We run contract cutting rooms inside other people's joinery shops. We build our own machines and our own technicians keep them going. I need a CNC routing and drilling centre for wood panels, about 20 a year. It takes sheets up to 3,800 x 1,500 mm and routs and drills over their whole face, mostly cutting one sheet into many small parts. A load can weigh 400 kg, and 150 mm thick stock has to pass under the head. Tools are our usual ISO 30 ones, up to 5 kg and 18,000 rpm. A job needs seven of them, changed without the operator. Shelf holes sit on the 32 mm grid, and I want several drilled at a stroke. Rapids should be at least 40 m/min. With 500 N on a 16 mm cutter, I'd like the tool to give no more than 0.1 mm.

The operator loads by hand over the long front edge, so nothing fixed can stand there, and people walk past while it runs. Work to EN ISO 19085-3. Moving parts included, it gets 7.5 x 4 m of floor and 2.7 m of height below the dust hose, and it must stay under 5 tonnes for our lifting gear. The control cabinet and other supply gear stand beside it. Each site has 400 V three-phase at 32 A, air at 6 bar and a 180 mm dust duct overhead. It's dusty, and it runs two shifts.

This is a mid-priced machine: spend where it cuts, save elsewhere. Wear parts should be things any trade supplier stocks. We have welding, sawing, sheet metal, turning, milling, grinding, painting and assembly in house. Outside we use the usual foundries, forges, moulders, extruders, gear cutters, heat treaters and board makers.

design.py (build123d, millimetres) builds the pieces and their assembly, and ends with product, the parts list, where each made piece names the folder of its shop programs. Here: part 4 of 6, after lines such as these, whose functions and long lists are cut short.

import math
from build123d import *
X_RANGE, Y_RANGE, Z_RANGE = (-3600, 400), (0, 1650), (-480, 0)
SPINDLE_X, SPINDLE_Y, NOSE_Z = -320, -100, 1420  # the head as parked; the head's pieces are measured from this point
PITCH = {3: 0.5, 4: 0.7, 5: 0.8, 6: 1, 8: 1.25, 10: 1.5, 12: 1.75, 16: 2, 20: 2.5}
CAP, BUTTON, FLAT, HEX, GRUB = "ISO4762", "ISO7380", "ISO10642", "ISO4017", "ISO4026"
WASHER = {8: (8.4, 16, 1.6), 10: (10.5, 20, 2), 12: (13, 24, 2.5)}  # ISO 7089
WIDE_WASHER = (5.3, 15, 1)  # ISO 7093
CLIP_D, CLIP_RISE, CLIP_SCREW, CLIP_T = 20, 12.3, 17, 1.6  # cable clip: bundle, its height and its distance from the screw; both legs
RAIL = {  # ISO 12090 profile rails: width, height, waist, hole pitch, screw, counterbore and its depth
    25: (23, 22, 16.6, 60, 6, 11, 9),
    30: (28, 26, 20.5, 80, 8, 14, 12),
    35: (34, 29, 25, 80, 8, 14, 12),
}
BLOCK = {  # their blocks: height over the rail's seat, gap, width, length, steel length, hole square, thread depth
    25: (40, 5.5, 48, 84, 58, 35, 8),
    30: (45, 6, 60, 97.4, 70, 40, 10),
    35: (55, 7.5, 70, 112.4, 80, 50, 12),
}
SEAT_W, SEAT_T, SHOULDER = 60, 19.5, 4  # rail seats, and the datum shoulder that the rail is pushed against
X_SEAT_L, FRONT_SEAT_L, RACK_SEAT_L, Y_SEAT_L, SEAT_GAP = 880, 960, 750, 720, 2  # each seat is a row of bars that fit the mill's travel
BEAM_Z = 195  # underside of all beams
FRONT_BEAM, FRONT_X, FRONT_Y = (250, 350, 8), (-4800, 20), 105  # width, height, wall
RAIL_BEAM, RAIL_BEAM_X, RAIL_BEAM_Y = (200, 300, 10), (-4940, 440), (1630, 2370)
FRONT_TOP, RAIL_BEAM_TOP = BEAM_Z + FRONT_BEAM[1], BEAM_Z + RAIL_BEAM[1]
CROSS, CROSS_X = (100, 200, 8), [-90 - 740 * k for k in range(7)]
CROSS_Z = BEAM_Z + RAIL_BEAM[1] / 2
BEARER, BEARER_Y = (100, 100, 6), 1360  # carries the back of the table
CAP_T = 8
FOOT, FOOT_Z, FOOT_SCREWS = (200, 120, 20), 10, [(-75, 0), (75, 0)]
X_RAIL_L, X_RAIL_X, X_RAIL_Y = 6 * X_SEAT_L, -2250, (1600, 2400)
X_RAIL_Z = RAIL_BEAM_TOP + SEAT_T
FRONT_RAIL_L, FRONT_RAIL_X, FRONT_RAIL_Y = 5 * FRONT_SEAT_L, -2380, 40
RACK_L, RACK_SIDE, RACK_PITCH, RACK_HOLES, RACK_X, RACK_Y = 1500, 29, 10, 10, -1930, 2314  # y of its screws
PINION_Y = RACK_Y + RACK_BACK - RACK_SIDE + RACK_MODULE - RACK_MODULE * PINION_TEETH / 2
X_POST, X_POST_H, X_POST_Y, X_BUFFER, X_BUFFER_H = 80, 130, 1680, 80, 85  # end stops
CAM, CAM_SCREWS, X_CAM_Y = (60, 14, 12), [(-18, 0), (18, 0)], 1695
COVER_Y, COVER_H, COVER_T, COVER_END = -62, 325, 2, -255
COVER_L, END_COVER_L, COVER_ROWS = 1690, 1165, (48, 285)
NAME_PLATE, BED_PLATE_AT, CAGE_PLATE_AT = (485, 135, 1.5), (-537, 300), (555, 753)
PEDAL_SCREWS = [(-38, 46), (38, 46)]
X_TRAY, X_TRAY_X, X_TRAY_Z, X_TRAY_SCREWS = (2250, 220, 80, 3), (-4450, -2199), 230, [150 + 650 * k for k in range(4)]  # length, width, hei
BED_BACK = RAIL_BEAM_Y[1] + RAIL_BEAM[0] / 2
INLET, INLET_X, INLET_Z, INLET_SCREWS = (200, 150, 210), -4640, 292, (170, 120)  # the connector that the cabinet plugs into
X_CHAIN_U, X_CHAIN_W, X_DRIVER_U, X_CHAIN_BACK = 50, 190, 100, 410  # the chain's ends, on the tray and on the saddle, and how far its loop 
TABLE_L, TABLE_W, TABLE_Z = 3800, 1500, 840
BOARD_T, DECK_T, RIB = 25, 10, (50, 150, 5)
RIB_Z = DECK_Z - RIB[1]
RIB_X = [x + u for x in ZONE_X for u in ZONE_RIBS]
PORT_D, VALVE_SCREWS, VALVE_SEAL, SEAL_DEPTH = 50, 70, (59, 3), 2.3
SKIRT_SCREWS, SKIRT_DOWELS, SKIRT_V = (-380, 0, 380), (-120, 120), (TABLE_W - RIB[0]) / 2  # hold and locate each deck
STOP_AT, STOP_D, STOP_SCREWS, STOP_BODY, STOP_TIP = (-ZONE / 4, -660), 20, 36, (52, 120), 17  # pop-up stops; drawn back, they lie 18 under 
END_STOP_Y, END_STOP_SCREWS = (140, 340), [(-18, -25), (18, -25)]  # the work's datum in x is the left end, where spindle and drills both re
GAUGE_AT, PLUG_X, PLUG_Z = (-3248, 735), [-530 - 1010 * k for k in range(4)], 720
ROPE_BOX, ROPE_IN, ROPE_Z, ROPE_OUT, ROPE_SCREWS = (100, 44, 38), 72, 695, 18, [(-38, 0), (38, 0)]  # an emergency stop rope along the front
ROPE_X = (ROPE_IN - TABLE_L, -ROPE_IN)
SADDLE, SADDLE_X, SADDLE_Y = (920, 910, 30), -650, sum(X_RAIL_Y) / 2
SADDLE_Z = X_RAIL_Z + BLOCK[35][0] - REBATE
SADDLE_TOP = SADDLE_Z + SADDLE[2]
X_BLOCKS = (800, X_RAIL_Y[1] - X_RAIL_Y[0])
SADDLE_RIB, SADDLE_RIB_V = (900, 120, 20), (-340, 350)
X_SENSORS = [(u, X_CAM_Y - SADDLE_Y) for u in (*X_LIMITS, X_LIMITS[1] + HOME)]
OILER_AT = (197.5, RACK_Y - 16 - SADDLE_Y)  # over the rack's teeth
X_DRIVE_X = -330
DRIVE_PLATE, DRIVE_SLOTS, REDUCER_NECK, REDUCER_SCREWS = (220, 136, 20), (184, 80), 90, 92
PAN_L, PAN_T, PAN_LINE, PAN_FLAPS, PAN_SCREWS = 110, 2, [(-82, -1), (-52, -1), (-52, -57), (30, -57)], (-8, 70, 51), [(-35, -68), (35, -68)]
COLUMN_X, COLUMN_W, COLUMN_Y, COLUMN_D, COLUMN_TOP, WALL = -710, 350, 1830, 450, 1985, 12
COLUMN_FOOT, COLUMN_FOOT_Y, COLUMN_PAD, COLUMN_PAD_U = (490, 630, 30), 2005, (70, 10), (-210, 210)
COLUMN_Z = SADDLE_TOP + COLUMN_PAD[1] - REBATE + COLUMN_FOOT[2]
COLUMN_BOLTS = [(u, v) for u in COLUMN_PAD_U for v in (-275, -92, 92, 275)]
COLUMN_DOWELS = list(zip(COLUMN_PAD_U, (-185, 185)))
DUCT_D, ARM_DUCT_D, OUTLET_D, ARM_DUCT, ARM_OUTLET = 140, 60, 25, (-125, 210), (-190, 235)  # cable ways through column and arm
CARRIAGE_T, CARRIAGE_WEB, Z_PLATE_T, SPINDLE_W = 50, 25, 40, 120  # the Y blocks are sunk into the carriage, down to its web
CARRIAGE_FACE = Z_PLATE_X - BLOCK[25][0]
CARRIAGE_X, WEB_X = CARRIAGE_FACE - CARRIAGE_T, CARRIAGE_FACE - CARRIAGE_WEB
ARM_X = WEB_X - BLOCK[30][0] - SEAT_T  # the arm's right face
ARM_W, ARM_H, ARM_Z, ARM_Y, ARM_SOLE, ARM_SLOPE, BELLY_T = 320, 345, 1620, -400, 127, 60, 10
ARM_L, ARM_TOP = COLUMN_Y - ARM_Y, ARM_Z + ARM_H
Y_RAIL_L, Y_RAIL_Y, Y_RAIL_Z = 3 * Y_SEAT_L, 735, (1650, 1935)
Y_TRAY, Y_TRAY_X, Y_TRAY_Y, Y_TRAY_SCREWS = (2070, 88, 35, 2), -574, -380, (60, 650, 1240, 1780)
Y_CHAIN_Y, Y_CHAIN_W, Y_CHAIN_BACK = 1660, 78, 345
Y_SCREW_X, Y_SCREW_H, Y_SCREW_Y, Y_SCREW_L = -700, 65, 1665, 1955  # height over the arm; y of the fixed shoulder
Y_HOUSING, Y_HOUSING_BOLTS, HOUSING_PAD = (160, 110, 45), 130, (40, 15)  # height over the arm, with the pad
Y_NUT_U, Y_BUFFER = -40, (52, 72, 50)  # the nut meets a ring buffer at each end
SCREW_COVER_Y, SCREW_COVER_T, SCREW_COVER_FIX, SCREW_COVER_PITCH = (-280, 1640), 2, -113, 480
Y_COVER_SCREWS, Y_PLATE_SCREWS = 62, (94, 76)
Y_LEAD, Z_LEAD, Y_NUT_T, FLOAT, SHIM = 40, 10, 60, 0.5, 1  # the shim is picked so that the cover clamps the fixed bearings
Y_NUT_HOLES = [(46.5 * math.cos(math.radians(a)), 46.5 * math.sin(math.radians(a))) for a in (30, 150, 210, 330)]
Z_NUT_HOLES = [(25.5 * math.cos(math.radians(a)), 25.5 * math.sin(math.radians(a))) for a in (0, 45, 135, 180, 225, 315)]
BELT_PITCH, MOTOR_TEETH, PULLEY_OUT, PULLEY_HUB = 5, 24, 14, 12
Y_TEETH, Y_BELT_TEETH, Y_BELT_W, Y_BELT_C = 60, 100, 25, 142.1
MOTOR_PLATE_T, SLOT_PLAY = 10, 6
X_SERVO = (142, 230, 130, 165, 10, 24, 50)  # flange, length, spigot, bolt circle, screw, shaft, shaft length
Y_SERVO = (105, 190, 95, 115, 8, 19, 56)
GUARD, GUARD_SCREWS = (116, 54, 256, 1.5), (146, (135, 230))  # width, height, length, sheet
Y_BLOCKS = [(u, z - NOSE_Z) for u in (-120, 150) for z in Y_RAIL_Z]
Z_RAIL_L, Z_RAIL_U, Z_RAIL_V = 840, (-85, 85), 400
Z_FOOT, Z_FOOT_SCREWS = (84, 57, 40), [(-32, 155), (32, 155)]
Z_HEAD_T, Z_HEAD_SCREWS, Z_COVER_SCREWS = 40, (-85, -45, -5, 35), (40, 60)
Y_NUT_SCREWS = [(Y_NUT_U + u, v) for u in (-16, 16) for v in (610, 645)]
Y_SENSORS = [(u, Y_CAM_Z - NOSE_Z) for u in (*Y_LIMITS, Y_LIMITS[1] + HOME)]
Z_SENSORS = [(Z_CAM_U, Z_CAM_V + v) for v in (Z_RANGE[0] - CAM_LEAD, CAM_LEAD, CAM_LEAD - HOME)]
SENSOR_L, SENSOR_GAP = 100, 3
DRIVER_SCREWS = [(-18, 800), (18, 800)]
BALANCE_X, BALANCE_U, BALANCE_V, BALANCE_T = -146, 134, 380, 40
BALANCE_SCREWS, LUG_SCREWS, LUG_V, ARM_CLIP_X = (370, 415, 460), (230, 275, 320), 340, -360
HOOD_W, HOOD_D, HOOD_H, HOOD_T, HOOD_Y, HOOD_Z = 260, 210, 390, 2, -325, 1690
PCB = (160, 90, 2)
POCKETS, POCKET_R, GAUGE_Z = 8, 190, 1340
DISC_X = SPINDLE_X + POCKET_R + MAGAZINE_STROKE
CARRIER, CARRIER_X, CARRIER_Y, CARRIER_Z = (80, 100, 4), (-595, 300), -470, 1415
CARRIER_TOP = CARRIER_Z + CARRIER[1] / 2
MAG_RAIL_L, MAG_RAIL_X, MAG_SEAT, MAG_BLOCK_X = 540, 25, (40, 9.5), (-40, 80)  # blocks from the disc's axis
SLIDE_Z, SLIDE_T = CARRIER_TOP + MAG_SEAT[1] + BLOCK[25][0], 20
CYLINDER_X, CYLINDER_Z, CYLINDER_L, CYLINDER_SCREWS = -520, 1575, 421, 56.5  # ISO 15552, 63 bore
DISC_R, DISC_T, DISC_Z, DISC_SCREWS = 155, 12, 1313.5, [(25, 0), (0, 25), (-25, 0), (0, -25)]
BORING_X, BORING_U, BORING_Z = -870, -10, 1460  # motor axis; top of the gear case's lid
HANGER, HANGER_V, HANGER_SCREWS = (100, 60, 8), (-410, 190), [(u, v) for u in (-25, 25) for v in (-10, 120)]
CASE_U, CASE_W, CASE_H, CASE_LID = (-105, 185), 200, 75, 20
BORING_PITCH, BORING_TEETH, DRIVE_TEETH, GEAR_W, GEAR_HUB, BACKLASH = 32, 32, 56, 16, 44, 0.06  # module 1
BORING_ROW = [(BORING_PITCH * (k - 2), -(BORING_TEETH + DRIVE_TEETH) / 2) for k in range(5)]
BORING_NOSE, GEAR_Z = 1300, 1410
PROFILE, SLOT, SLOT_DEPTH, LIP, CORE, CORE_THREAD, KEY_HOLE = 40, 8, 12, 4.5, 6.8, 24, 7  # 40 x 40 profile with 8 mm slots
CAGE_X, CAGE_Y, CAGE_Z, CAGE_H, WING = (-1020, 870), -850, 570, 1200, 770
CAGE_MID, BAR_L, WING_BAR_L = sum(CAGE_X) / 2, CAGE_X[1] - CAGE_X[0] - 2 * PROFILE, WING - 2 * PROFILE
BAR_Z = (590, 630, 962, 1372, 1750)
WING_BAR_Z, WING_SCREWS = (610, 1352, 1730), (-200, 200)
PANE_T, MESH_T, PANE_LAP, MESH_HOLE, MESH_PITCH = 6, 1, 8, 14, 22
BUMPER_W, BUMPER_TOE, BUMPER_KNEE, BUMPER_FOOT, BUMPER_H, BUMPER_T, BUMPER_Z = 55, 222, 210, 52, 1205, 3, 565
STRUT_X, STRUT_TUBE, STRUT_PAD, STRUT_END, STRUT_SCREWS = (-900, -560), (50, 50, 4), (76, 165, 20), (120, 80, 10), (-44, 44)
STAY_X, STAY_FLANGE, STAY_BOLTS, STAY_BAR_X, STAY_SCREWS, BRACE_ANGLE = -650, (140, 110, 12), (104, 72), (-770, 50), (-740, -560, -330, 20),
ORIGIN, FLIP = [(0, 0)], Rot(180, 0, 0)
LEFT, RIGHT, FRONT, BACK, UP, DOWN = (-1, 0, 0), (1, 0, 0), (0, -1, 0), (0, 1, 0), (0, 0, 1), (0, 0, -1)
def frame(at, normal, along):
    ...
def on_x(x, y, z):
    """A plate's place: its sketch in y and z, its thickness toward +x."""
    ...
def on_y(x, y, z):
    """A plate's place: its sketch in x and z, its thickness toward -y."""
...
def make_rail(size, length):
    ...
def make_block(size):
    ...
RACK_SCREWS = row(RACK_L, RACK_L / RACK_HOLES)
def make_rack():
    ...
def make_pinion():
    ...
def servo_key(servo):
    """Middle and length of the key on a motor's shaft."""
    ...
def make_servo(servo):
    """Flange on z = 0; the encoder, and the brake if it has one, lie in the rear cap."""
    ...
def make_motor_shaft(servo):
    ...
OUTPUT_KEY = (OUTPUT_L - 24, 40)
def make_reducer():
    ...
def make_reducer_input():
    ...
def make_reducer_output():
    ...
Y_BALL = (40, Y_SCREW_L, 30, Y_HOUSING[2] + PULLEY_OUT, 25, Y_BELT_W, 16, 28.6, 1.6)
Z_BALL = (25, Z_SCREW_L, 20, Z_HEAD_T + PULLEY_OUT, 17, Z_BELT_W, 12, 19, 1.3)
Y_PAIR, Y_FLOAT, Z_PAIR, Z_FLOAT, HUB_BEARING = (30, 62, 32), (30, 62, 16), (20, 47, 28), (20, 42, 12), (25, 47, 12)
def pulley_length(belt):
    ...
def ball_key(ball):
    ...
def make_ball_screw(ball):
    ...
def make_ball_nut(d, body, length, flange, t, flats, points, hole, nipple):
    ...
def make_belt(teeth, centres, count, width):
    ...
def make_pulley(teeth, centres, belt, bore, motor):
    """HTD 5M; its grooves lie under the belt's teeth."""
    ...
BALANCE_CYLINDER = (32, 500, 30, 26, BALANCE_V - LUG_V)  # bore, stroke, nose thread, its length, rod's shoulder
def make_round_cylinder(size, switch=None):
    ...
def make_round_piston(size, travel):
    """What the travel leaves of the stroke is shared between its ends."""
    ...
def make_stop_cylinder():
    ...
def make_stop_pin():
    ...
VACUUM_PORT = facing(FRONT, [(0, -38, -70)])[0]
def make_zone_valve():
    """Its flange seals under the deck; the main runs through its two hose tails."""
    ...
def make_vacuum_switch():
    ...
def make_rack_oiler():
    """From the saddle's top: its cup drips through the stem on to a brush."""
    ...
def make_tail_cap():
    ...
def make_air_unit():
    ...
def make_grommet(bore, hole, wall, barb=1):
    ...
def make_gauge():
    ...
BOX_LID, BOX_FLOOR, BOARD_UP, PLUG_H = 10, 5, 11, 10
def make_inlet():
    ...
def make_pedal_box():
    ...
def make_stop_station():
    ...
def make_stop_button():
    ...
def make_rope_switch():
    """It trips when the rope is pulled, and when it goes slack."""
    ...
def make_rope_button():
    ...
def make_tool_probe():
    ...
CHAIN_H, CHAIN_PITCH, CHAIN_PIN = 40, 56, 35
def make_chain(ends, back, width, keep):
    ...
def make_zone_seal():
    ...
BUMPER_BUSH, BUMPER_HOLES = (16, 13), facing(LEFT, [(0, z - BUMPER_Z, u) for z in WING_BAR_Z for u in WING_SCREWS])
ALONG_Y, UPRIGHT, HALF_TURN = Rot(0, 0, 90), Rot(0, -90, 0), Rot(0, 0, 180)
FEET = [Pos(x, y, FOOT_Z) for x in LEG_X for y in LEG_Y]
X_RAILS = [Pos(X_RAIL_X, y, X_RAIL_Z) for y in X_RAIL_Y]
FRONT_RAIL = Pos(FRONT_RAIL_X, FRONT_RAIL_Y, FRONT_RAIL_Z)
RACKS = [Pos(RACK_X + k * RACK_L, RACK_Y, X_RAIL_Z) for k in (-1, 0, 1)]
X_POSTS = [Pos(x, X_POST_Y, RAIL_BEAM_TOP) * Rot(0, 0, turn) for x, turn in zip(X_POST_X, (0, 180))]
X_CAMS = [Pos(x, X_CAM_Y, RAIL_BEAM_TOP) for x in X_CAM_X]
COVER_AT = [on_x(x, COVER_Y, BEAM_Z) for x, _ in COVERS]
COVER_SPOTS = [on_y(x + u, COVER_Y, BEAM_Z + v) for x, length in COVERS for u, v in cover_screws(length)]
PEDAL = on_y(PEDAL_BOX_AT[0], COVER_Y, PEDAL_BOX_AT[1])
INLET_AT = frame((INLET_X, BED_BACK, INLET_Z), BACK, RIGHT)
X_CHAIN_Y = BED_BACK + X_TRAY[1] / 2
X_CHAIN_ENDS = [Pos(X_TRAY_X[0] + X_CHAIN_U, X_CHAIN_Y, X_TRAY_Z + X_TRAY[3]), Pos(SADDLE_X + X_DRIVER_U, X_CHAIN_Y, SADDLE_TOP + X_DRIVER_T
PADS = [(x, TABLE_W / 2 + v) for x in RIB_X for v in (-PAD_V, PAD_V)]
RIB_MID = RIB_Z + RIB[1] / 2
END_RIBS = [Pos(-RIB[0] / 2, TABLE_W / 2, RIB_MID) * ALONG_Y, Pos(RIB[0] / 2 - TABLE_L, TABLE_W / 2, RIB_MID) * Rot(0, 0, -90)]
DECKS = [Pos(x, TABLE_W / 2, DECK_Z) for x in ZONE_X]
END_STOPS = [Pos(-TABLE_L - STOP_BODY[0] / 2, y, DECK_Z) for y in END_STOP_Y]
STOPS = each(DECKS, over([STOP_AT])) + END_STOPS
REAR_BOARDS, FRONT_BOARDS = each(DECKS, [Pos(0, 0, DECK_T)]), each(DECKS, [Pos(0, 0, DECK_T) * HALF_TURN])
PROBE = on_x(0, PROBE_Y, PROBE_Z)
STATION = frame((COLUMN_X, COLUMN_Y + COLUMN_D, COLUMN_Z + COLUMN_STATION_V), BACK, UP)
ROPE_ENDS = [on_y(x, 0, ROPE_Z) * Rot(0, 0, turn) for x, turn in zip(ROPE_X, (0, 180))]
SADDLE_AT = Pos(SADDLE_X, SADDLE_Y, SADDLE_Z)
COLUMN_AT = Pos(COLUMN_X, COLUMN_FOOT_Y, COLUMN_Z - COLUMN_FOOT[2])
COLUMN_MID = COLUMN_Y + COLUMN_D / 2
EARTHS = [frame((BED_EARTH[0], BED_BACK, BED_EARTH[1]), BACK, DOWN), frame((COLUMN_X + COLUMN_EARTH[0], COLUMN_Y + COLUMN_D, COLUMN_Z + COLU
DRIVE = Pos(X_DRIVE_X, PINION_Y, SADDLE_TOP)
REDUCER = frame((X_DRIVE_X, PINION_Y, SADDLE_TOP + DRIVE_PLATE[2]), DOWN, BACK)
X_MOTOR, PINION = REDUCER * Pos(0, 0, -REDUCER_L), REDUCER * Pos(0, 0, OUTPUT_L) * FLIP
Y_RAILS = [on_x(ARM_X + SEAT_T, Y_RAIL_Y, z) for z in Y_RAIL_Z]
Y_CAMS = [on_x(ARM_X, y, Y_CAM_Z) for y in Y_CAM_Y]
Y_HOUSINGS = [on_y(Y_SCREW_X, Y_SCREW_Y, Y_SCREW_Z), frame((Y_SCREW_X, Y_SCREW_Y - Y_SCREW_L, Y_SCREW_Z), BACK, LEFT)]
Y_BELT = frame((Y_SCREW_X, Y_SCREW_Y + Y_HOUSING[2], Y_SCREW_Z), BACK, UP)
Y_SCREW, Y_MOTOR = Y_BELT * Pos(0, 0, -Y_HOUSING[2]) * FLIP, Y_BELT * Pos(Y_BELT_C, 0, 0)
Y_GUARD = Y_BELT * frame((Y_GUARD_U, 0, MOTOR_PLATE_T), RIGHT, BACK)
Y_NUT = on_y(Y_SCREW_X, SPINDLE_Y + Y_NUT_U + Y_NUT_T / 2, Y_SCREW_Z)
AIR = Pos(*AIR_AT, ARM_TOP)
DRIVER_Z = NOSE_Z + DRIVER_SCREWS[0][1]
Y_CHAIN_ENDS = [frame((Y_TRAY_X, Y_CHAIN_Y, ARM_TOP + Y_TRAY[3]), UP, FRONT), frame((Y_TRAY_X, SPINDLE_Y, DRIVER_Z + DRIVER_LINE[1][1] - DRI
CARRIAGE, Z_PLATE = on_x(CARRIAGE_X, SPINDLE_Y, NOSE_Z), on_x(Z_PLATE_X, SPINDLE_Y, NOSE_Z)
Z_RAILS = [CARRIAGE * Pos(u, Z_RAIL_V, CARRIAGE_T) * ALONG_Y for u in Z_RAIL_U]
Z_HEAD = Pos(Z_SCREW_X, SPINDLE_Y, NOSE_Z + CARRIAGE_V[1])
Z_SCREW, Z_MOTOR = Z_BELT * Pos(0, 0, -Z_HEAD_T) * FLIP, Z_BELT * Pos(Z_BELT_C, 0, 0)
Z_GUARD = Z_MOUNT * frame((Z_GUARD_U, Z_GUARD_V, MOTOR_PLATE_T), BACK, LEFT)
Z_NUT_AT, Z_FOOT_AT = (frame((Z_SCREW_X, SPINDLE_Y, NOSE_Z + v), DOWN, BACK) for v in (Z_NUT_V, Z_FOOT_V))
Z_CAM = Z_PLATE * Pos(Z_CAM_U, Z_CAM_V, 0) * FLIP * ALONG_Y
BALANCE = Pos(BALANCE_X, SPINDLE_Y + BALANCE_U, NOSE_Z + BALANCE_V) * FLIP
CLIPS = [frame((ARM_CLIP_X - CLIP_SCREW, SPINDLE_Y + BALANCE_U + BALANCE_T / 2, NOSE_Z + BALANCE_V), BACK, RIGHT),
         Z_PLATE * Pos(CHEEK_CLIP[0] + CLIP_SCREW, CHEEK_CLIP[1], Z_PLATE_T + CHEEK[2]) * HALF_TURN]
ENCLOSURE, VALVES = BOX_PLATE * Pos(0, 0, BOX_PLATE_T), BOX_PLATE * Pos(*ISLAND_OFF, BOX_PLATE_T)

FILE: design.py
MAG_RAIL = Pos(MAG_RAIL_X, CARRIER_Y, CARRIER_TOP + MAG_SEAT[1])
CYLINDER = frame((CYLINDER_X, CARRIER_Y, CYLINDER_Z), RIGHT, UP)
SLIDE, HUB, DISC = (Pos(DISC_X, SPINDLE_Y, z) for z in (SLIDE_Z, HUB_Z, DISC_Z))
INDEX, SHAFT = SLIDE * Pos(0, 0, SLIDE_T), DISC * Pos(0, 0, DISC_T)
FORKS = each([SHAFT], POCKET_TURNS)
LOCK = SLIDE * Pos(*LOCK_AT, 0)
STORED = [DISC * turn * Pos(POCKET_R, 0, GAUGE_Z - DISC_Z) for k, turn in enumerate(POCKET_TURNS) if k != POCKETS // 2]  # the eighth tool is in the spindle

BORING_Y = SPINDLE_Y + BORING_U
FEED = frame((CARRIAGE_X - HANGER[1], BORING_Y, NOSE_Z + sum(HANGER_V) / 2), LEFT, FRONT)
BORING, CASE = Pos(BORING_X, BORING_Y, BORING_Z), Pos(BORING_X, BORING_Y, CASE_Z)
BORING_CAN = frame((BORING_X, BORING_Y, BORING_Z), DOWN, BACK)
BORING_ROTOR = BORING_CAN * Rot(0, 0, 180 / DRIVE_TEETH)
BORING_GEAR = BORING_ROTOR * Pos(0, 0, BORING_Z - GEAR_Z) * FLIP
QUILLS = [Pos(BORING_X + u, BORING_Y + v, BORING_NOSE) * Rot(0, 0, k % 2 * 180 / BORING_TEETH - 90) for k, (u, v) in enumerate(BORING_ROW)]
GUARD_AT = CASE * Pos(*ROW_AT[0], -CASE_H)

POST_X, POST_Y = (CAGE_X[0] + PROFILE / 2, CAGE_X[1] - PROFILE / 2), (CAGE_Y + PROFILE / 2, CAGE_Y + WING - PROFILE / 2)
HEAD_IN = PROFILE / 2 - LIP
BARS = [Pos(CAGE_MID, POST_Y[0], z) for z in BAR_Z]
TIERS = [on_y(CAGE_MID, POST_Y[0], (BAR_Z[k + 1] + BAR_Z[k + 2]) / 2) for k in range(3)]
BUMPERS = [frame((CAGE_X[0], WING_Y, BUMPER_Z), BACK, LEFT), on_y(CAGE_X[1], WING_Y, BUMPER_Z)]
BUMPER_SCREWS = each(each(BUMPERS, BUMPER_HOLES), [Pos(0, 0, PROFILE)])
BRACKET_SCREWS = BUMPER_SCREWS[len(BUMPER_HOLES):][:len(WING_SCREWS)]  # the right wing's lowest
STRUT_ENDS = [on_y(x, CAGE_STRUT_Y[0], BAR_Z[1]) for x in STRUT_X]
STAY = on_y(STAY_X, ARM_Y - WALL, BAR_Z[-1])

# ---------------------------------------------------------------- Parts list
PLACES, FASTENERS = {}, {}


def fit(name, shape, *places):
    """The copies of a piece, each at its place."""
    PLACES[name] = [place for entry in places for place in (entry if isinstance(entry, list) else [entry])]
    return [place * shape for place in PLACES[name]]


def screws(name, kind, d, length, *places):
    FASTENERS[name] = {"bought": f"{kind} M{d}x{length}"}
    return fit(name, make_screw(kind, d, length), *places)


def nuts(name, kind, size, *places, fine=None):
    """size: thread, key and height."""
    FASTENERS[name] = {"bought": f"{kind} M{size[0]}" + (f"x{fine}" if fine else "")}
    return fit(name, make_nut(*size), *places)


def washers(name, d, *places):
    FASTENERS[name] = {"bought": f"ISO7089 M{d}"}
    return fit(name, make_ring(*WASHER[d]), *places)


def rail_screws(size, length):
    return over(rail_holes(size, length), RAIL[size][1] - RAIL[size][6])


def seats(rails, length, bar):
    return [rail * Pos(u, 0, -SEAT_T) for u, _ in row(length, bar) for rail in rails]


def blocks(points, z, middle):
    """Guide blocks along x, their grease nipples turned outward."""
    return [Pos(x, y, z) * Rot(0, 0, 180 * (x < middle)) for x, y in points]


def pulley_grub(bore, belt):
    return Pos(0, 0, PULLEY_OUT) * grub_place(bore, pulley_length(belt) - PULLEY_HUB / 2, 8)


def copies(*names):
    """A piece's name stands for all its copies."""
    return [copy for name in names for copy in ([f"{name}-{k + 1}" for k in range(len(PLACES[name]))] if name in PLACES else [name])]


def some(name, numbers):
    return [f"{name}-{k}" for k in numbers]


def place_of(copy):
    name, number = copy.rsplit("-", 1)
    return PLACES[name][int(number) - 1]


def xyz(point):
    return [round(v, 4) + 0 for v in point]


def way_of(place, way=UP):
    return xyz((place * Pos(*way)).position - place.position)


def made(material, finish, *names):
    return {name: {"folder": name.lower().replace(" ", "_"), "material": material, "finish": finish} for name in names}


def bought(what, material, finish, grams=None, threads=None, **more):
    return {"bought": what, "material": material, "finish": finish, **({"grams": grams} if grams else {}), **({"threads": threads} if threads else {}), **more}


def threads(spots, d, length, pitch=None, male=False):
    return [{"male": male, "d": d, "pitch": pitch or PITCH[d], "from": xyz(spot.position), "to": xyz((spot * Pos(0, 0, -length)).position)} for spot in spots]


def joined(how, names, to):
    """Joins the copies in turn to those of another piece, or all of them to one."""
    others = copies(*to.split(", "))
    return [[copy, others[k % len(others)], how] for k, copy in enumerate(copies(*names.split(", ")))]


def welded(names, *to):
    return [join for other in to for join in joined("weld", names, other)]


def put(way, travel, *names):
    """One step a name; a list goes in as one."""
    return [{"put": copies(*name) if isinstance(name, list) else copies(name), "from": list(way), "travel": travel} for name in names]


def driven(travel, *names, way=UP):
    """Copies that go in along their own axes, one step a direction."""
    steps = {}
    for copy in copies(*names):
        steps.setdefault((copy.rsplit("-", 1)[0], *way_of(place_of(copy), way)), []).append(copy)
    return [{"put": members, "from": list(key[1:]), "travel": travel} for key, members in steps.items()]


def tucked(name, ways):
    """Screws under an overhang come in from the side, then along their axes."""
    return [{"put": [copy], "path": path} for copy, path in zip(copies(name), ways)]


def wound(name):
    return [{"put": copies(name), "in_place": "wound"}]


def group(name, way, travel, first, *steps):
    """Built aside on its first piece, then put in whole."""
    start = {"put": copies(*first) if isinstance(first, list) else copies(first)}
    return [{"group": name, "steps": [start, *(step for part in steps for step in part)]}, {"put": [f"@{name}"], **({"from": list(way), "travel": travel} if travel else {"path": way})}]


def slide(name, on, at, axis, ends):
    return {"name": name, "type": "slide", "on": on, "moves": name, "at": xyz(at.position), "axis": list(axis), "range": list(ends)}


def hinge(name, on, at, axis=UP):
    return {"name": name, "type": "hinge", "on": on, "moves": name, "at": xyz(at.position), "axis": list(axis)}


def drive(joint, fixed, moving, rated, peak, speed, **more):
    return {"joint": joint, "by": [fixed, moving], "rated": rated, "peak": peak, "speed": speed, **more}


def cable(d, finish, *legs):
    """Each leg is a body and its corners; a corner is bent to four diameters, or to the radius that follows it. A radius of 0 marks an end of a hanging loop."""
    corners = [(body, Vector(*point[:3]), point[3] if len(point) > 3 else 4 * d) for body, *points in legs for point in points]
    ways = [(b[1] - a[1]).normalized() for a, b in zip(corners, corners[1:])]
    through = [(*corners[0][:2], ways[0])]
    for (body, at, r), before, after in zip(corners[1:], ways, ways[1:]):
        back = r * math.tan(math.radians(before.get_angle(after)) / 2)
        through += [(body, at - before * back, before), (body, at + after * back, after)] if back > 1 else [(body, at, before if body == through[-1][0] else after)]
    through.append((*corners[-1][:2], ways[-1]))
    return {"d": d, "finish": finish, "through": [[body, xyz(at), xyz(way)] for body, at, way in through]}


PLUGGED = 5  # how far a lead enters its socket


def spot(place, *point):
    return tuple((place * Pos(*point)).position)


def sockets(place, servo):
    """Of a servo's power lead and of its encoder's."""
    return [spot(place, 0, servo[0] / 2 + 28 - PLUGGED, z - servo[1]) for z in (62, 20)]


X_RUN, X_LOOP = [end.position.Z + CHAIN_H / 2 for end in X_CHAIN_ENDS], SADDLE_X + X_DRIVER_U + X_CHAIN_BACK
Y_RUN, Y_LOOP = (Y_CHAIN_ENDS[0].position.Z + CHAIN_H / 2, Y_CHAIN_ENDS[1].position.Z - CHAIN_H / 2), SPINDLE_Y - Y_CHAIN_BACK
TRUNK_X, TRUNK_Z = CARRIAGE_X - 12, Y_RUN[1] - 110  # along the carriage's back, to the enclosure


def x_chain(lane, lift=0):
    """lift: of a second layer, toward the inside of the loop."""
    y, low, high = X_CHAIN_Y + lane, X_RUN[0] + lift, X_RUN[1] - lift
    r = (high - low) / 2 - 2
    return ("bed", (INLET_X + INLET[0] / 2 - 30, y, low), (X_TRAY_X[0] + X_CHAIN_U + 180, y, low)), ("x", (X_LOOP - lift, y, low, r), (X_LOOP - lift, y, high, r))


def column(lane, layer, top, lift=0):
    x, y, z = COLUMN_X + 0.55 * lane, X_CHAIN_Y + lane, COLUMN_Z + COLUMN_DOOR + 14 * layer
    return *x_chain(lane, lift), ("x", (x, y, X_RUN[1] - lift), (x, y, z), (x, COLUMN_MID + 14 * layer, z), (x, COLUMN_MID + 14 * layer, top))


def y_chain(lane, lift=0):
    x, low, high = Y_TRAY_X + lane, Y_RUN[0] + lift, Y_RUN[1] - lift
    r = (high - low) / 2 - 2
    return ("x", (x, COLUMN_Y + 60, COLUMN_TOP + 80 + lift), (x, COLUMN_Y - 70, low), (x, Y_CHAIN_Y - 180, low)), ("y", (x, Y_LOOP + lift, low, r), (x, Y_LOOP + lift, high, r))


def to_head(lane, layer, y_lane, turn, lift=0):
    return *column(lane, layer, COLUMN_TOP + 130 + lift, lift), *y_chain(y_lane, lift), ("y", (Y_TRAY_X + y_lane, SPINDLE_Y + turn, Y_RUN[1] - lift))

def z_loop(offset):
    """From the Y chain down to the clip on the balance arm, round a hanging loop, and up through the clip on the cheek to the spindle's plug."""
    (x0, y0, _), (x1, y1, _) = (spot(clip, 0, 0, CLIP_RISE) for clip in CLIPS)
    x0, x1, r, plug = x0 - offset, x1 + offset, 42, NOSE_Z + 545
    return (("y", (x0, SPINDLE_Y + 315, Y_RUN[1]), (x0, SPINDLE_Y + 315, 2030), (x0, y0, 1880), (x0, y0, 1290, 0)),
            ("z", (x1, y0, 1530, 0), (x1, y0, 1575, r), (x1, y1, 1650, r), (x1, y1, plug, r), (x1, SPINDLE_Y + 50 - PLUGGED, plug)))


def to_box(k, end):
    """Down the hood's left edge."""
    x = WEB_X + 8 + 6 * k
    return "y", (TRUNK_X, HOOD_Y + 20, TRUNK_Z + 6 * k), (x, end[1], TRUNK_Z + 6 * k), (x, end[1], end[2]), end


def on_board(gland, u, v):
    """From a gland's inner end to a plug of the interface board."""
    return "y", spot(ENCLOSURE * gland, 0, 0, -12), spot(ENCLOSURE, u, v, BOARD_UP + PCB[2] + PLUG_H)


def under_bed(k, *points):
    x, y, z = INLET_X - 60 + 9 * (k % 14), TABLE_W / 2 - 270 + 9 * k, CROSS_Z + CROSS[1] / 2 + 6
    back, low = BED_BACK + 40 + 12 * (k // 14), BEAM_Z - 30 - 12 * (k // 14)
    return "bed", (x, back, INLET_Z - 65), (x, back, low), (x, y, low), (x, y, z), (points[0][0], y, z), *points


if __name__ == "__main__":
    assembly = Compound(children=[
        # bed
        *fit("Front beam", make_front_beam(), Pos(FRONT_X[0], FRONT_Y, BEAM_Z + FRONT_BEAM[1] / 2)),  # Front beam
        *fit("Inner beam", make_inner_beam(), Pos(RAIL_BEAM_X[0], RAIL_BEAM_Y[0], CROSS_Z)),  # Inner beam
        *fit("Outer beam", make_outer_beam(), Pos(RAIL_BEAM_X[0], RAIL_BEAM_Y[1], CROSS_Z)),  # Outer beam
        *fit("Front beam cap", make_front_beam_cap(), [on_x(x, FRONT_Y, BEAM_Z + FRONT_BEAM[1] / 2) for x in (FRONT_X[0] - CAP_T, FRONT_X[1])]),  # Front beam cap
        *fit("Rail beam cap", make_rail_beam_cap(), [on_x(x, y, CROSS_Z) for x in (RAIL_BEAM_X[0] - CAP_T, RAIL_BEAM_X[1]) for y in RAIL_BEAM_Y]),  # Rail beam cap
        *fit("Long cross member", make_long_cross_member(), [Pos(x, LONG_CROSS_Y[0], CROSS_Z) * ALONG_Y for x in CROSS_X]),  # Long cross member
        *fit("Short cross member", make_short_cross_member(), [Pos(x, SHORT_CROSS_Y[0], CROSS_Z) * ALONG_Y for x in CROSS_X]),  # Short cross member
        *fit("Table bearer", make_table_bearer(), Pos(-TABLE_L, BEARER_Y, FRONT_TOP - BEARER[1] / 2)),  # Table bearer
        *fit("Leg", make_leg(), each(FEET, [Pos(0, 0, FOOT[2]) * UPRIGHT])),  # Leg
        *fit("Foot plate", make_foot_plate(), FEET),  # Foot plate
        *screws("Levelling screw", HEX, 20, 60, each(FEET, over(FOOT_SCREWS, 60 - FOOT_Z))),  # Levelling screw
        *nuts("Levelling nut", "ISO4032", (20, 30, 18), each(FEET, over(FOOT_SCREWS, FOOT[2]))),  # Levelling nut
        *fit("X rail seat", make_x_rail_seat(), seats(X_RAILS, X_RAIL_L, X_SEAT_L)),  # X rail seat
        *fit("Front rail seat", make_front_rail_seat(), seats([FRONT_RAIL], FRONT_RAIL_L, FRONT_SEAT_L)),  # Front rail seat
        *fit("Rack seat", make_rack_seat(), seats(RACKS, RACK_L, RACK_SEAT_L)),  # Rack seat
        *fit("Table pad", make_table_pad(), over(PADS, FRONT_TOP)),  # Table pad
        *fit("Cover rib", make_cover_rib(), each(COVER_SPOTS[::2], [Pos(0, span(COVER_ROWS) / 2, -COVER_T)])),  # Cover rib
        *fit("X stop post", make_x_stop_post(), X_POSTS),  # X stop post
        *fit("X buffer", make_buffer(X_BUFFER), each(X_POSTS, facing(RIGHT, [(X_POST / 2, 0, X_BUFFER_H)]))),  # X buffer
        *fit("X rail", make_rail(35, X_RAIL_L), X_RAILS),  # X rail
        *fit("Front rail", make_rail(35, FRONT_RAIL_L), FRONT_RAIL),  # Front rail
        *screws("X rail screw", CAP, 8, 30, each(X_RAILS, rail_screws(35, X_RAIL_L)), FRONT_RAIL * rail_screws(35, FRONT_RAIL_L)),  # X rail screw
        *fit("Rack", make_rack(), RACKS),  # Rack
        *screws("Rack screw", CAP, 8, 35, each(RACKS, over(RACK_SCREWS, RACK_SIDE - 9))),  # Rack screw
        *fit("Switch cam", make_switch_cam(), X_CAMS, Y_CAMS, Z_CAM),  # Switch cam
        *screws("Cam screw", CAP, 5, 16, each([*X_CAMS, *Y_CAMS, Z_CAM], over(CAM_SCREWS, CAM[2] - 6))),  # Cam screw
        *fit("Left bed cover", make_left_bed_cover(), COVER_AT[0]),  # Left bed cover
        *fit("Bed cover", make_bed_cover(), COVER_AT[1]),  # Bed cover
        *fit("Right bed cover", make_right_bed_cover(), COVER_AT[2]),  # Right bed cover
        *fit("Left chip strip", make_left_chip_strip(), COVER_AT[0]),  # Left chip strip
        *fit("Chip strip", make_chip_strip(), COVER_AT[1:]),  # Chip strip
        *screws("Cover screw", BUTTON, 6, 12, COVER_SPOTS),  # Cover screw
        *fit("Name plate", make_name_plate(), on_y(BED_PLATE_AT[0], COVER_Y, BED_PLATE_AT[1]), on_y(CAGE_PLATE_AT[0], POST_Y[0] - PANE_T / 2, CAGE_PLATE_AT[1])),  # Name plate
        *fit("Pedal box", make_pedal_box(), PEDAL),  # Pedal box
        *screws("Pedal box screw", BUTTON, 5, 12, PEDAL * under(PEDAL_SCREWS, -COVER_T)),  # Pedal box screw
        *fit("X chain tray", make_x_chain_tray(), [on_x(x, X_CHAIN_Y, X_TRAY_Z) for x in X_TRAY_X]),  # X chain tray
        *screws("X tray screw", BUTTON, 8, 16, facing(BACK, [(x, BED_BACK + X_TRAY[3], z) for x, z in X_TRAY_HOLES])),  # X tray screw
        *fit("Inlet", make_inlet(), INLET_AT),  # Inlet
        *screws("Inlet screw", CAP, 8, 16, INLET_AT * over(square(*INLET_SCREWS), 6)),  # Inlet screw
        *fit("X chain run", make_chain(X_CHAIN_ENDS, X_CHAIN_BACK, X_CHAIN_W, Keep.BOTTOM), X_CHAIN_ENDS[0]),  # X chain run
        *fit("X chain loop", make_chain(X_CHAIN_ENDS, X_CHAIN_BACK, X_CHAIN_W, Keep.TOP), X_CHAIN_ENDS[0]),  # X chain loop
        *fit("Y chain run", make_chain(Y_CHAIN_ENDS, Y_CHAIN_BACK, Y_CHAIN_W, Keep.BOTTOM), Y_CHAIN_ENDS[0]),  # Y chain run
        *fit("Y chain loop", make_chain(Y_CHAIN_ENDS, Y_CHAIN_BACK, Y_CHAIN_W, Keep.TOP), Y_CHAIN_ENDS[0]),  # Y chain loop
        *screws("Chain screw", BUTTON, 6, 16, X_CHAIN_ENDS[1] * over(chain_screws(X_CHAIN_W), 6), Y_CHAIN_ENDS[0] * over(chain_screws(Y_CHAIN_W), 6)),  # Chain screw
        *screws("Chain bolt", BUTTON, 6, 20, X_CHAIN_ENDS[0] * over(chain_screws(X_CHAIN_W), 6), Y_CHAIN_ENDS[1] * over(chain_screws(Y_CHAIN_W), 6)),  # Chain bolt
        *nuts("Chain nut", "ISO7040", (6, 10, 7), X_CHAIN_ENDS[0] * under(chain_screws(X_CHAIN_W), -X_TRAY[3]), Y_CHAIN_ENDS[1] * under(chain_screws(Y_CHAIN_W), -DRIVER_T)),  # Chain nut
        *fit("Earth terminal", make_ring_terminal(), EARTHS),  # Earth terminal
        *screws("Earth screw", CAP, 8, 12, each(EARTHS, over(ORIGIN, 1))),  # Earth screw
        # table
        *fit("Front skirt", make_front_skirt(), Pos(-TABLE_L / 2, RIB[0] / 2, RIB_MID)),  # Front skirt
        *fit("Rear skirt", make_rear_skirt(), Pos(-TABLE_L / 2, TABLE_W - RIB[0] / 2, RIB_MID)),  # Rear skirt
        *fit("Table rib", make_table_rib(), [Pos(x, TABLE_W / 2, RIB_MID) * ALONG_Y for x in RIB_X]),  # Table rib
        *fit("End rib", make_end_rib(), END_RIBS),  # End rib
        *screws("Table bolt", CAP, 12, 25, over(PADS, RIB_Z + RIB[2])),  # Table bolt
        *fit("Deck", make_deck(), DECKS),  # Deck
        *fit("Deck dowel", make_dowel(8, 16), each(DECKS, over([(u, -SKIRT_V) for u in SKIRT_DOWELS], DECK_T - 16.5))),  # Deck dowel
        *screws("Skirt screw", FLAT, 6, 20, each(DECKS, over(DECK_FIXINGS, DECK_T))),  # Skirt screw
        *fit("Zone seal", make_zone_seal(), each(DECKS, over(ORIGIN, DECK_T))),  # Zone seal
        *fit("Zone valve", make_zone_valve(), DECKS),  # Zone valve
        *fit("Vacuum switch", make_vacuum_switch(), each(DECKS, [VACUUM_PORT])),  # Vacuum switch
        *fit("Valve seal", make_o_ring(*VALVE_SEAL), each(DECKS, over(ORIGIN, -SEAL_DEPTH / 2))),  # Valve seal
        *fit("Tail cap", make_tail_cap(), DECKS[0] * facing(RIGHT, [(85, 0, -205)])),  # Tail cap
        *fit("Stop cylinder", make_stop_cylinder(), STOPS),  # Stop cylinder
        *fit("Stop pin", make_stop_pin(), STOPS),  # Stop pin
        *screws("End stop screw", CAP, 5, 60, each(END_STOPS, facing(LEFT, [(-STOP_BODY[0] / 2, u, v) for u, v in END_STOP_SCREWS]))),  # End stop screw
        *screws("Deck screw", FLAT, 6, 20, each(DECKS, over(square(VALVE_SCREWS) + square(STOP_SCREWS, about=[STOP_AT]), DECK_T))),  # Deck screw
        *fit("Front board", make_front_board(), FRONT_BOARDS),  # Front board
        *fit("Rear board", make_rear_board(), REAR_BOARDS),  # Rear board
        *fit("Board washer", make_ring(*WIDE_WASHER), each(FRONT_BOARDS + REAR_BOARDS, over(BOARD_SCREWS_AT, BOARD_T - BOARD_SINK))),  # Board washer
        *screws("Board screw", BUTTON, 5, 30, each(FRONT_BOARDS + REAR_BOARDS, over(BOARD_SCREWS_AT, BOARD_T - BOARD_SINK + WIDE_WASHER[2]))),  # Board screw
        *screws("Blanking screw", BUTTON, 8, 10, [on_y(x, 0, PLUG_Z) for x in PLUG_X]),  # Blanking screw
        *fit("Vacuum gauge", make_gauge(), on_y(GAUGE_AT[0], 0, GAUGE_AT[1])),  # Vacuum gauge
        *fit("Grommet", make_grommet(8, 14, RIB[2]), facing(BACK, [(GAUGE_AT[0], RIB[0], GAUGE_AT[1]), *[(x, RIB[0], ROPE_Z) for x in ROPE_X]])),  # Grommet
        *fit("Tool probe", make_tool_probe(), PROBE),  # Tool probe
        *screws("Probe screw", CAP, 5, 12, PROBE * over(PROBE_SCREWS, 6)),  # Probe screw
        *fit("Rope switch", make_rope_switch(), ROPE_ENDS),  # Rope switch
        *fit("Rope button", make_rope_button(), ROPE_ENDS),  # Rope button
        *screws("Rope switch screw", CAP, 5, 12, each(ROPE_ENDS, over(ROPE_SCREWS, 6))),  # Rope switch screw
        *fit("Rope eye", make_eye_bolt(), on_y(-TABLE_L / 2, 0, ROPE_Z)),  # Rope eye
        *fit("Stop station", make_stop_station(), STATION),  # Stop station
        *fit("Stop button", make_stop_button(), STATION),  # Stop button
        *screws("Station screw", CAP, 5, 16, STATION * over(STATION_SCREWS, 6)),  # Station screw
        # saddle and X drive
        *fit("X block", make_block(35), blocks(square(*X_BLOCKS, about=[(SADDLE_X, SADDLE_Y)]), X_RAIL_Z, SADDLE_X)),  # X block
        *fit("Saddle", make_saddle(), SADDLE_AT),  # Saddle
        *fit("Saddle rib", make_saddle_rib(), [on_y(SADDLE_X, SADDLE_Y + v + SADDLE_RIB[2] / 2, SADDLE_TOP) for v in SADDLE_RIB_V]),  # Saddle rib
        *fit("Column pad", make_column_pad(), [Pos(COLUMN_X + u, COLUMN_FOOT_Y, SADDLE_TOP) * Rot(0, 0, 180 * (u > 0)) for u in COLUMN_PAD_U]),  # Column pad
        *fit("Rack oiler", make_rack_oiler(), SADDLE_AT * Pos(*OILER_AT, SADDLE[2])),  # Rack oiler
        *screws("Saddle screw", CAP, 8, 35, SADDLE_AT * over(block_holes(35, square(*X_BLOCKS)), SADDLE[2])),  # Saddle screw
        *fit("Pinion guard", make_pinion_guard(), on_x(X_DRIVE_X - PAN_L / 2, PINION_Y, SADDLE_Z)),  # Pinion guard
        *screws("Pinion guard screw", BUTTON, 6, 12, SADDLE_AT * under(shifted(PAN_SCREWS, *DRIVE_AT), -PAN_T)),  # Pinion guard screw
        *fit("X switch", make_sensor(), SADDLE_AT * over(X_SENSORS, RAIL_BEAM_TOP + CAM[2] + SENSOR_GAP - SADDLE_Z)),  # X switch
        *fit("X chain driver", make_x_chain_driver(), SADDLE_AT * Pos(0, 0, SADDLE[2])),  # X chain driver
        *screws("X driver screw", CAP, 10, 25, SADDLE_AT * over(X_DRIVER_SCREWS, SADDLE[2] + X_DRIVER_T)),  # X driver screw
        *fit("X drive plate", make_x_drive_plate(), DRIVE),  # X drive plate
        *washers("X drive washer", 12, DRIVE * over(square(*DRIVE_SLOTS), DRIVE_PLATE[2])),  # X drive washer
        *screws("X drive screw", CAP, 12, 40, DRIVE * over(square(*DRIVE_SLOTS), DRIVE_PLATE[2] + WASHER[12][2])),  # X drive screw
        *fit("X reducer", make_reducer(), REDUCER),  # X reducer
        *fit("X reducer input", make_reducer_input(), REDUCER),  # X reducer input
        *fit("X reducer output", make_reducer_output(), REDUCER),  # X reducer output
        *screws("Reducer screw", CAP, 10, 30, REDUCER * under(square(REDUCER_SCREWS), -14)),  # Reducer screw
        *fit("Pinion key", make_key(32, OUTPUT_KEY[1]), REDUCER * key_place(32, OUTPUT_KEY[0])),  # Pinion key
        *fit("Pinion", make_pinion(), PINION),  # Pinion
        *screws("Pinion set screw", GRUB, 6, 8, PINION * grub_place(32, RACK_SIDE + 8, 8)),  # Pinion set screw
        *fit("X motor", make_servo(X_SERVO), X_MOTOR),  # X motor
        *fit("X motor shaft", make_motor_shaft(X_SERVO), X_MOTOR),  # X motor shaft
        *fit("X motor key", make_key(24, servo_key(X_SERVO)[1]), X_MOTOR * key_place(24, servo_key(X_SERVO)[0])),  # X motor key
        *screws("X motor screw", CAP, 10, 30, X_MOTOR * under(motor_holes(X_SERVO), -12)),  # X motor screw
        # column and arm
        *fit("Column foot", make_column_foot(), COLUMN_AT),  # Column foot
        *screws("Column bolt", CAP, 16, 60, COLUMN_AT * over(COLUMN_BOLTS, COLUMN_FOOT[2])),  # Column bolt
        *fit("Column dowel", make_dowel(12, 60), COLUMN_AT * over(COLUMN_DOWELS, COLUMN_FOOT[2] - 60)),  # Column dowel
        *fit("Column side", make_column_side(), [on_x(x, COLUMN_Y, COLUMN_Z) for x in (COLUMN_X - COLUMN_W / 2, COLUMN_X + COLUMN_IN / 2)]),  # Column side
        *fit("Column front", make_column_front(), on_y(COLUMN_X, COLUMN_Y + WALL, COLUMN_Z)),  # Column front
        *fit("Column back", make_column_back(), on_y(COLUMN_X, COLUMN_Y + COLUMN_D, COLUMN_Z)),  # Column back
        *fit("Column web", make_column_web(), Pos(COLUMN_X, COLUMN_MID, ARM_Z)),  # Column web
        *fit("Column cap", make_column_cap(), Pos(COLUMN_X, COLUMN_MID, COLUMN_TOP)),  # Column cap
        *fit("Arm face", make_arm_face(), on_x(ARM_X - WALL, ARM_Y, ARM_Z)),  # Arm face
        *fit("Arm top", make_arm_top(), Pos(ARM_X, ARM_Y, ARM_TOP - WALL)),  # Arm top
        *fit("Arm belly", make_arm_belly(), on_y(ARM_X, COLUMN_Y, ARM_Z)),  # Arm belly
        *fit("Arm web", make_arm_web(), [on_y(ARM_X, ARM_Y + ARM_L * k / 4, ARM_Z) for k in (1, 2, 3)]),  # Arm web
        *fit("Arm end", make_arm_end(), on_y(ARM_X, ARM_Y, ARM_Z)),  # Arm end
        *fit("Column grommet", make_grommet(DUCT_D - 10, DUCT_D, WALL), facing(BACK, [(COLUMN_X, COLUMN_Y + COLUMN_D, COLUMN_Z + COLUMN_DOOR)]), Pos(COLUMN_X, COLUMN_MID, COLUMN_TOP + WALL)),  # Column grommet
        *fit("Arm grommet", make_grommet(ARM_DUCT_D - 10, ARM_DUCT_D, WALL), facing(BACK, [(ARM_X + ARM_DUCT[0], COLUMN_Y + WALL, ARM_Z + ARM_DUCT[1])])),  # Arm grommet
        *fit("Outlet grommet", make_grommet(19, OUTLET_D, WALL), on_y(ARM_X + ARM_OUTLET[0], ARM_Y - WALL, ARM_Z + ARM_OUTLET[1])),  # Outlet grommet
        *fit("Y rail seat", make_y_rail_seat(), seats(Y_RAILS, Y_RAIL_L, Y_SEAT_L)),  # Y rail seat
        *fit("Housing pad", make_housing_pad(), over([(Y_SCREW_X, y) for y in Y_HOUSING_Y], ARM_TOP)),  # Housing pad
        *fit("Y rail", make_rail(30, Y_RAIL_L), Y_RAILS),  # Y rail
        *screws("Y rail screw", CAP, 8, 30, each(Y_RAILS, rail_screws(30, Y_RAIL_L))),  # Y rail screw
        *fit("Y chain tray", make_y_chain_tray(), on_y(Y_TRAY_X, Y_TRAY_Y + Y_TRAY[0], ARM_TOP)),  # Y chain tray
        *screws("Y tray screw", BUTTON, 6, 12, over(shifted(Y_TRAY_HOLES[:-2], Y_TRAY_X, Y_TRAY_Y), ARM_TOP + Y_TRAY[3])),  # Y tray screw
        *fit("Air unit", make_air_unit(), AIR),  # Air unit
        *screws("Air unit screw", CAP, 6, 16, AIR * over(AIR_SCREWS, 6)),  # Air unit screw
        # Y drive
        *fit("Y rear housing", make_y_rear_housing(), Y_HOUSINGS[0]),  # Y rear housing
        *fit("Y front housing", make_y_front_housing(), Y_HOUSINGS[1]),  # Y front housing
        *screws("Y housing bolt", CAP, 10, 100, over([(Y_SCREW_X + u, y) for y in Y_HOUSING_Y for u in both(Y_HOUSING_BOLTS)], ARM_TOP + Y_HOUSING[1] - 21)),  # Y housing bolt
        *fit("Y bearing cover", make_y_bearing_cover(), Y_HOUSINGS),  # Y bearing cover
        *screws("Y cover screw", CAP, 6, 20, each(Y_HOUSINGS, over(square(Y_COVER_SCREWS), 8))),  # Y cover screw
        *fit("Y buffer", make_ring(*Y_BUFFER), each(Y_HOUSINGS, over(ORIGIN, 8))),  # Y buffer
        *fit("Y screw cover", make_y_screw_cover(), on_y(Y_SCREW_X, SCREW_COVER_Y[1], ARM_TOP)),  # Y screw cover
        *screws("Screw cover screw", BUTTON, 6, 12, over([(Y_SCREW_X + SCREW_COVER_FIX, y) for y in SCREW_COVER_HOLES], ARM_TOP + SCREW_COVER_T)),  # Screw cover screw
        *fit("Y ball screw", make_ball_screw(Y_BALL), Y_SCREW),  # Y ball screw
        *fit("Y fixed bearing inner", make_inner_ring(*Y_PAIR), Y_SCREW * FLIP),  # Y fixed bearing inner
        *fit("Y fixed bearing outer", make_outer_ring(*Y_PAIR), Y_SCREW * FLIP),  # Y fixed bearing outer
        *fit("Y lock nut", make_lock_nut(30, 44, 10.9), Y_SCREW * Pos(0, 0, -Y_PAIR[2]) * FLIP),  # Y lock nut
        *fit("Y shim", make_ring(50, Y_PAIR[1], SHIM), Y_SCREW * Pos(0, 0, -Y_PAIR[2]) * FLIP),  # Y shim
        *fit("Y floating bearing inner", make_inner_ring(*Y_FLOAT), Y_SCREW * Pos(0, 0, Y_SCREW_L)),  # Y floating bearing inner
        *fit("Y floating bearing outer", make_outer_ring(*Y_FLOAT), Y_SCREW * Pos(0, 0, Y_SCREW_L)),  # Y floating bearing outer
        *fit("Y circlip", make_circlip(30), Y_SCREW * Pos(0, 0, Y_SCREW_L + Y_FLOAT[2])),  # Y circlip
        *fit("Y ball nut", make_ball_nut(40, 73, 88, 114, 17, 84, Y_NUT_HOLES, 11, facing(RIGHT, [(56.5, 0, -8.5)])[0]), Y_NUT),  # Y ball nut
        *fit("Y nut bracket", make_y_nut_bracket(), Y_NUT),  # Y nut bracket
        *screws("Y nut screw", CAP, 10, 35, Y_NUT * under(Y_NUT_HOLES, -17)),  # Y nut screw
        *fit("Y motor plate", make_y_motor_plate(), Y_BELT),  # Y motor plate
        *washers("Y plate washer", 8, Y_BELT * over(square(*Y_PLATE_SCREWS[::-1]), MOTOR_PLATE_T)),  # Y plate washer
        *screws("Y plate screw", BUTTON, 8, 25, Y_BELT * over(square(*Y_PLATE_SCREWS[::-1]), MOTOR_PLATE_T + WASHER[8][2])),  # Y plate screw
        *fit("Y motor", make_servo(Y_SERVO), Y_MOTOR * HALF_TURN),  # Y motor
        *fit("Y motor shaft", make_motor_shaft(Y_SERVO), Y_MOTOR),  # Y motor shaft
        *screws("Y motor screw", CAP, 8, 20, Y_MOTOR * under(motor_holes(Y_SERVO), -12)),  # Y motor screw
        *fit("Y motor key", make_key(19, servo_key(Y_SERVO)[1]), Y_MOTOR * key_place(19, servo_key(Y_SERVO)[0])),  # Y motor key
        *fit("Y screw key", make_key(25, ball_key(Y_BALL)[1]), Y_SCREW * key_place(25, ball_key(Y_BALL)[0])),  # Y screw key
        *fit("Y motor pulley", make_pulley(Y_TEETH, Y_BELT_C, Y_BELT_W, 19, True), Y_MOTOR * Pos(0, 0, PULLEY_OUT)),  # Y motor pulley
        *fit("Y screw pulley", make_pulley(Y_TEETH, Y_BELT_C, Y_BELT_W, 25, False), Y_BELT * Pos(0, 0, PULLEY_OUT)),  # Y screw pulley
        *screws("Y pulley set screw", GRUB, 6, 8, Y_MOTOR * pulley_grub(19, Y_BELT_W), Y_BELT * pulley_grub(25, Y_BELT_W)),  # Y pulley set screw
        *fit("Y belt", make_belt(Y_TEETH, Y_BELT_C, Y_BELT_TEETH, Y_BELT_W), Y_BELT * Pos(0, 0, PULLEY_OUT + 2.5 + Y_BELT_W / 2)),  # Y belt
        *fit("Belt guard", make_belt_guard(), Y_GUARD, Z_GUARD),  # Belt guard
        *screws("Guard screw", BUTTON, 5, 10, each([Y_GUARD, Z_GUARD], facing(BACK, [(u, GUARD[3], z) for u in both(GUARD_SCREWS[0]) for z in GUARD_SCREWS[1]]))),  # Guard screw
        # carriage
        *fit("Y block", make_block(30), CARRIAGE * blocks(Y_BLOCKS, CARRIAGE_T - CARRIAGE_WEB - BLOCK[30][0], 0)),  # Y block
        *fit("Carriage", make_carriage(), CARRIAGE),  # Carriage

        *screws("Carriage screw", CAP, 8, 25, CARRIAGE * over(block_holes(30, Y_BLOCKS), CARRIAGE_T - 9)),  # Carriage screw
        *screws("Y bracket screw", CAP, 10, 60, CARRIAGE * over(Y_NUT_SCREWS, CARRIAGE_T - 11)),  # Y bracket screw
        *fit("Y switch", make_sensor(), CARRIAGE * over(Y_SENSORS, ARM_X + CAM[2] + SENSOR_GAP - CARRIAGE_X)),  # Y switch
        *fit("Z switch", make_sensor(), Z_PLATE * under(Z_SENSORS, -CAM[2] - SENSOR_GAP)),  # Z switch
        *nuts("Switch nut", "ISO4035", (12, 18, 6), SADDLE_AT * under(X_SENSORS), CARRIAGE * over(Y_SENSORS, CARRIAGE_T), CARRIAGE * under(Z_SENSORS), fine=1),  # Switch nut
        *fit("Y chain driver", make_y_chain_driver(), on_y(CARRIAGE_X, SPINDLE_Y, DRIVER_Z)),  # Y chain driver
        *screws("Y driver screw", CAP, 6, 16, CARRIAGE * under(DRIVER_SCREWS, -DRIVER_T)),  # Y driver screw
        *fit("Z rail", make_rail(25, Z_RAIL_L), Z_RAILS),  # Z rail
        *screws("Z rail screw", CAP, 6, 25, each(Z_RAILS, rail_screws(25, Z_RAIL_L))),  # Z rail screw
        *fit("Balance arm", make_balance_arm(), on_y(CARRIAGE_FACE, SPINDLE_Y + BALANCE_U + BALANCE_T / 2, NOSE_Z + BALANCE_V)),  # Balance arm
        *screws("Balance arm screw", CAP, 10, 60, CARRIAGE * under([(BALANCE_U, v) for v in BALANCE_SCREWS], 11)),  # Balance arm screw
        *fit("Balance cylinder", make_round_cylinder(BALANCE_CYLINDER), BALANCE),  # Balance cylinder
        *fit("Balance piston", make_round_piston(BALANCE_CYLINDER, span(Z_RANGE)), BALANCE),  # Balance piston
        # Z drive
        *fit("Z head", make_z_head(), Z_HEAD),  # Z head
        *screws("Z head screw", CAP, 8, 45, Z_HEAD * over([(Z_HEAD_U + CARRIAGE_WEB / 2, v) for v in Z_HEAD_SCREWS], Z_HEAD_T - 11)),  # Z head screw
        *fit("Z bearing cover", make_z_bearing_cover(), Z_HEAD * FLIP),  # Z bearing cover
        *screws("Z cover screw", CAP, 5, 16, Z_HEAD * under(square(*Z_COVER_SCREWS), -8)),  # Z cover screw
        *fit("Z ball screw", make_ball_screw(Z_BALL), Z_SCREW),  # Z ball screw
        *fit("Z fixed bearing inner", make_inner_ring(*Z_PAIR), Z_HEAD),  # Z fixed bearing inner
        *fit("Z fixed bearing outer", make_outer_ring(*Z_PAIR), Z_HEAD),  # Z fixed bearing outer
        *fit("Z lock nut", make_lock_nut(20, 32, 9.6), Z_HEAD * Pos(0, 0, Z_PAIR[2])),  # Z lock nut
        *fit("Z shim", make_ring(37, Z_PAIR[1], SHIM), Z_HEAD * Pos(0, 0, Z_PAIR[2])),  # Z shim
        *fit("Z floating bearing inner", make_inner_ring(*Z_FLOAT), Z_FOOT_AT),  # Z floating bearing inner
        *fit("Z floating bearing outer", make_outer_ring(*Z_FLOAT), Z_FOOT_AT),  # Z floating bearing outer
        *fit("Z circlip", make_circlip(20), Z_FOOT_AT * Pos(0, 0, Z_FLOAT[2])),  # Z circlip
        *fit("Z foot", make_z_foot(), Z_FOOT_AT),  # Z foot
        *screws("Z foot screw", CAP, 6, 60, CARRIAGE * over(Z_FOOT_SCREWS, CARRIAGE_T + Z_FOOT[1] - 12)),  # Z foot screw
        *fit("Z buffer", make_buffer(20), Z_HEAD * under(Z_BUFFERS), Z_FOOT_AT * under(Z_FOOT_BUFFERS)),  # Z buffer
        *fit("Z ball nut", make_ball_nut(25, 40, 70, 62, 12, 48, Z_NUT_HOLES, 6.6, under([(0, 18.5)], -12)[0]), Z_NUT_AT),  # Z ball nut
        *fit("Z nut housing", make_z_nut_housing(), Z_NUT_AT),  # Z nut housing
        *screws("Z nut screw", CAP, 6, 25, Z_NUT_AT * under(Z_NUT_HOLES, -12)),  # Z nut screw
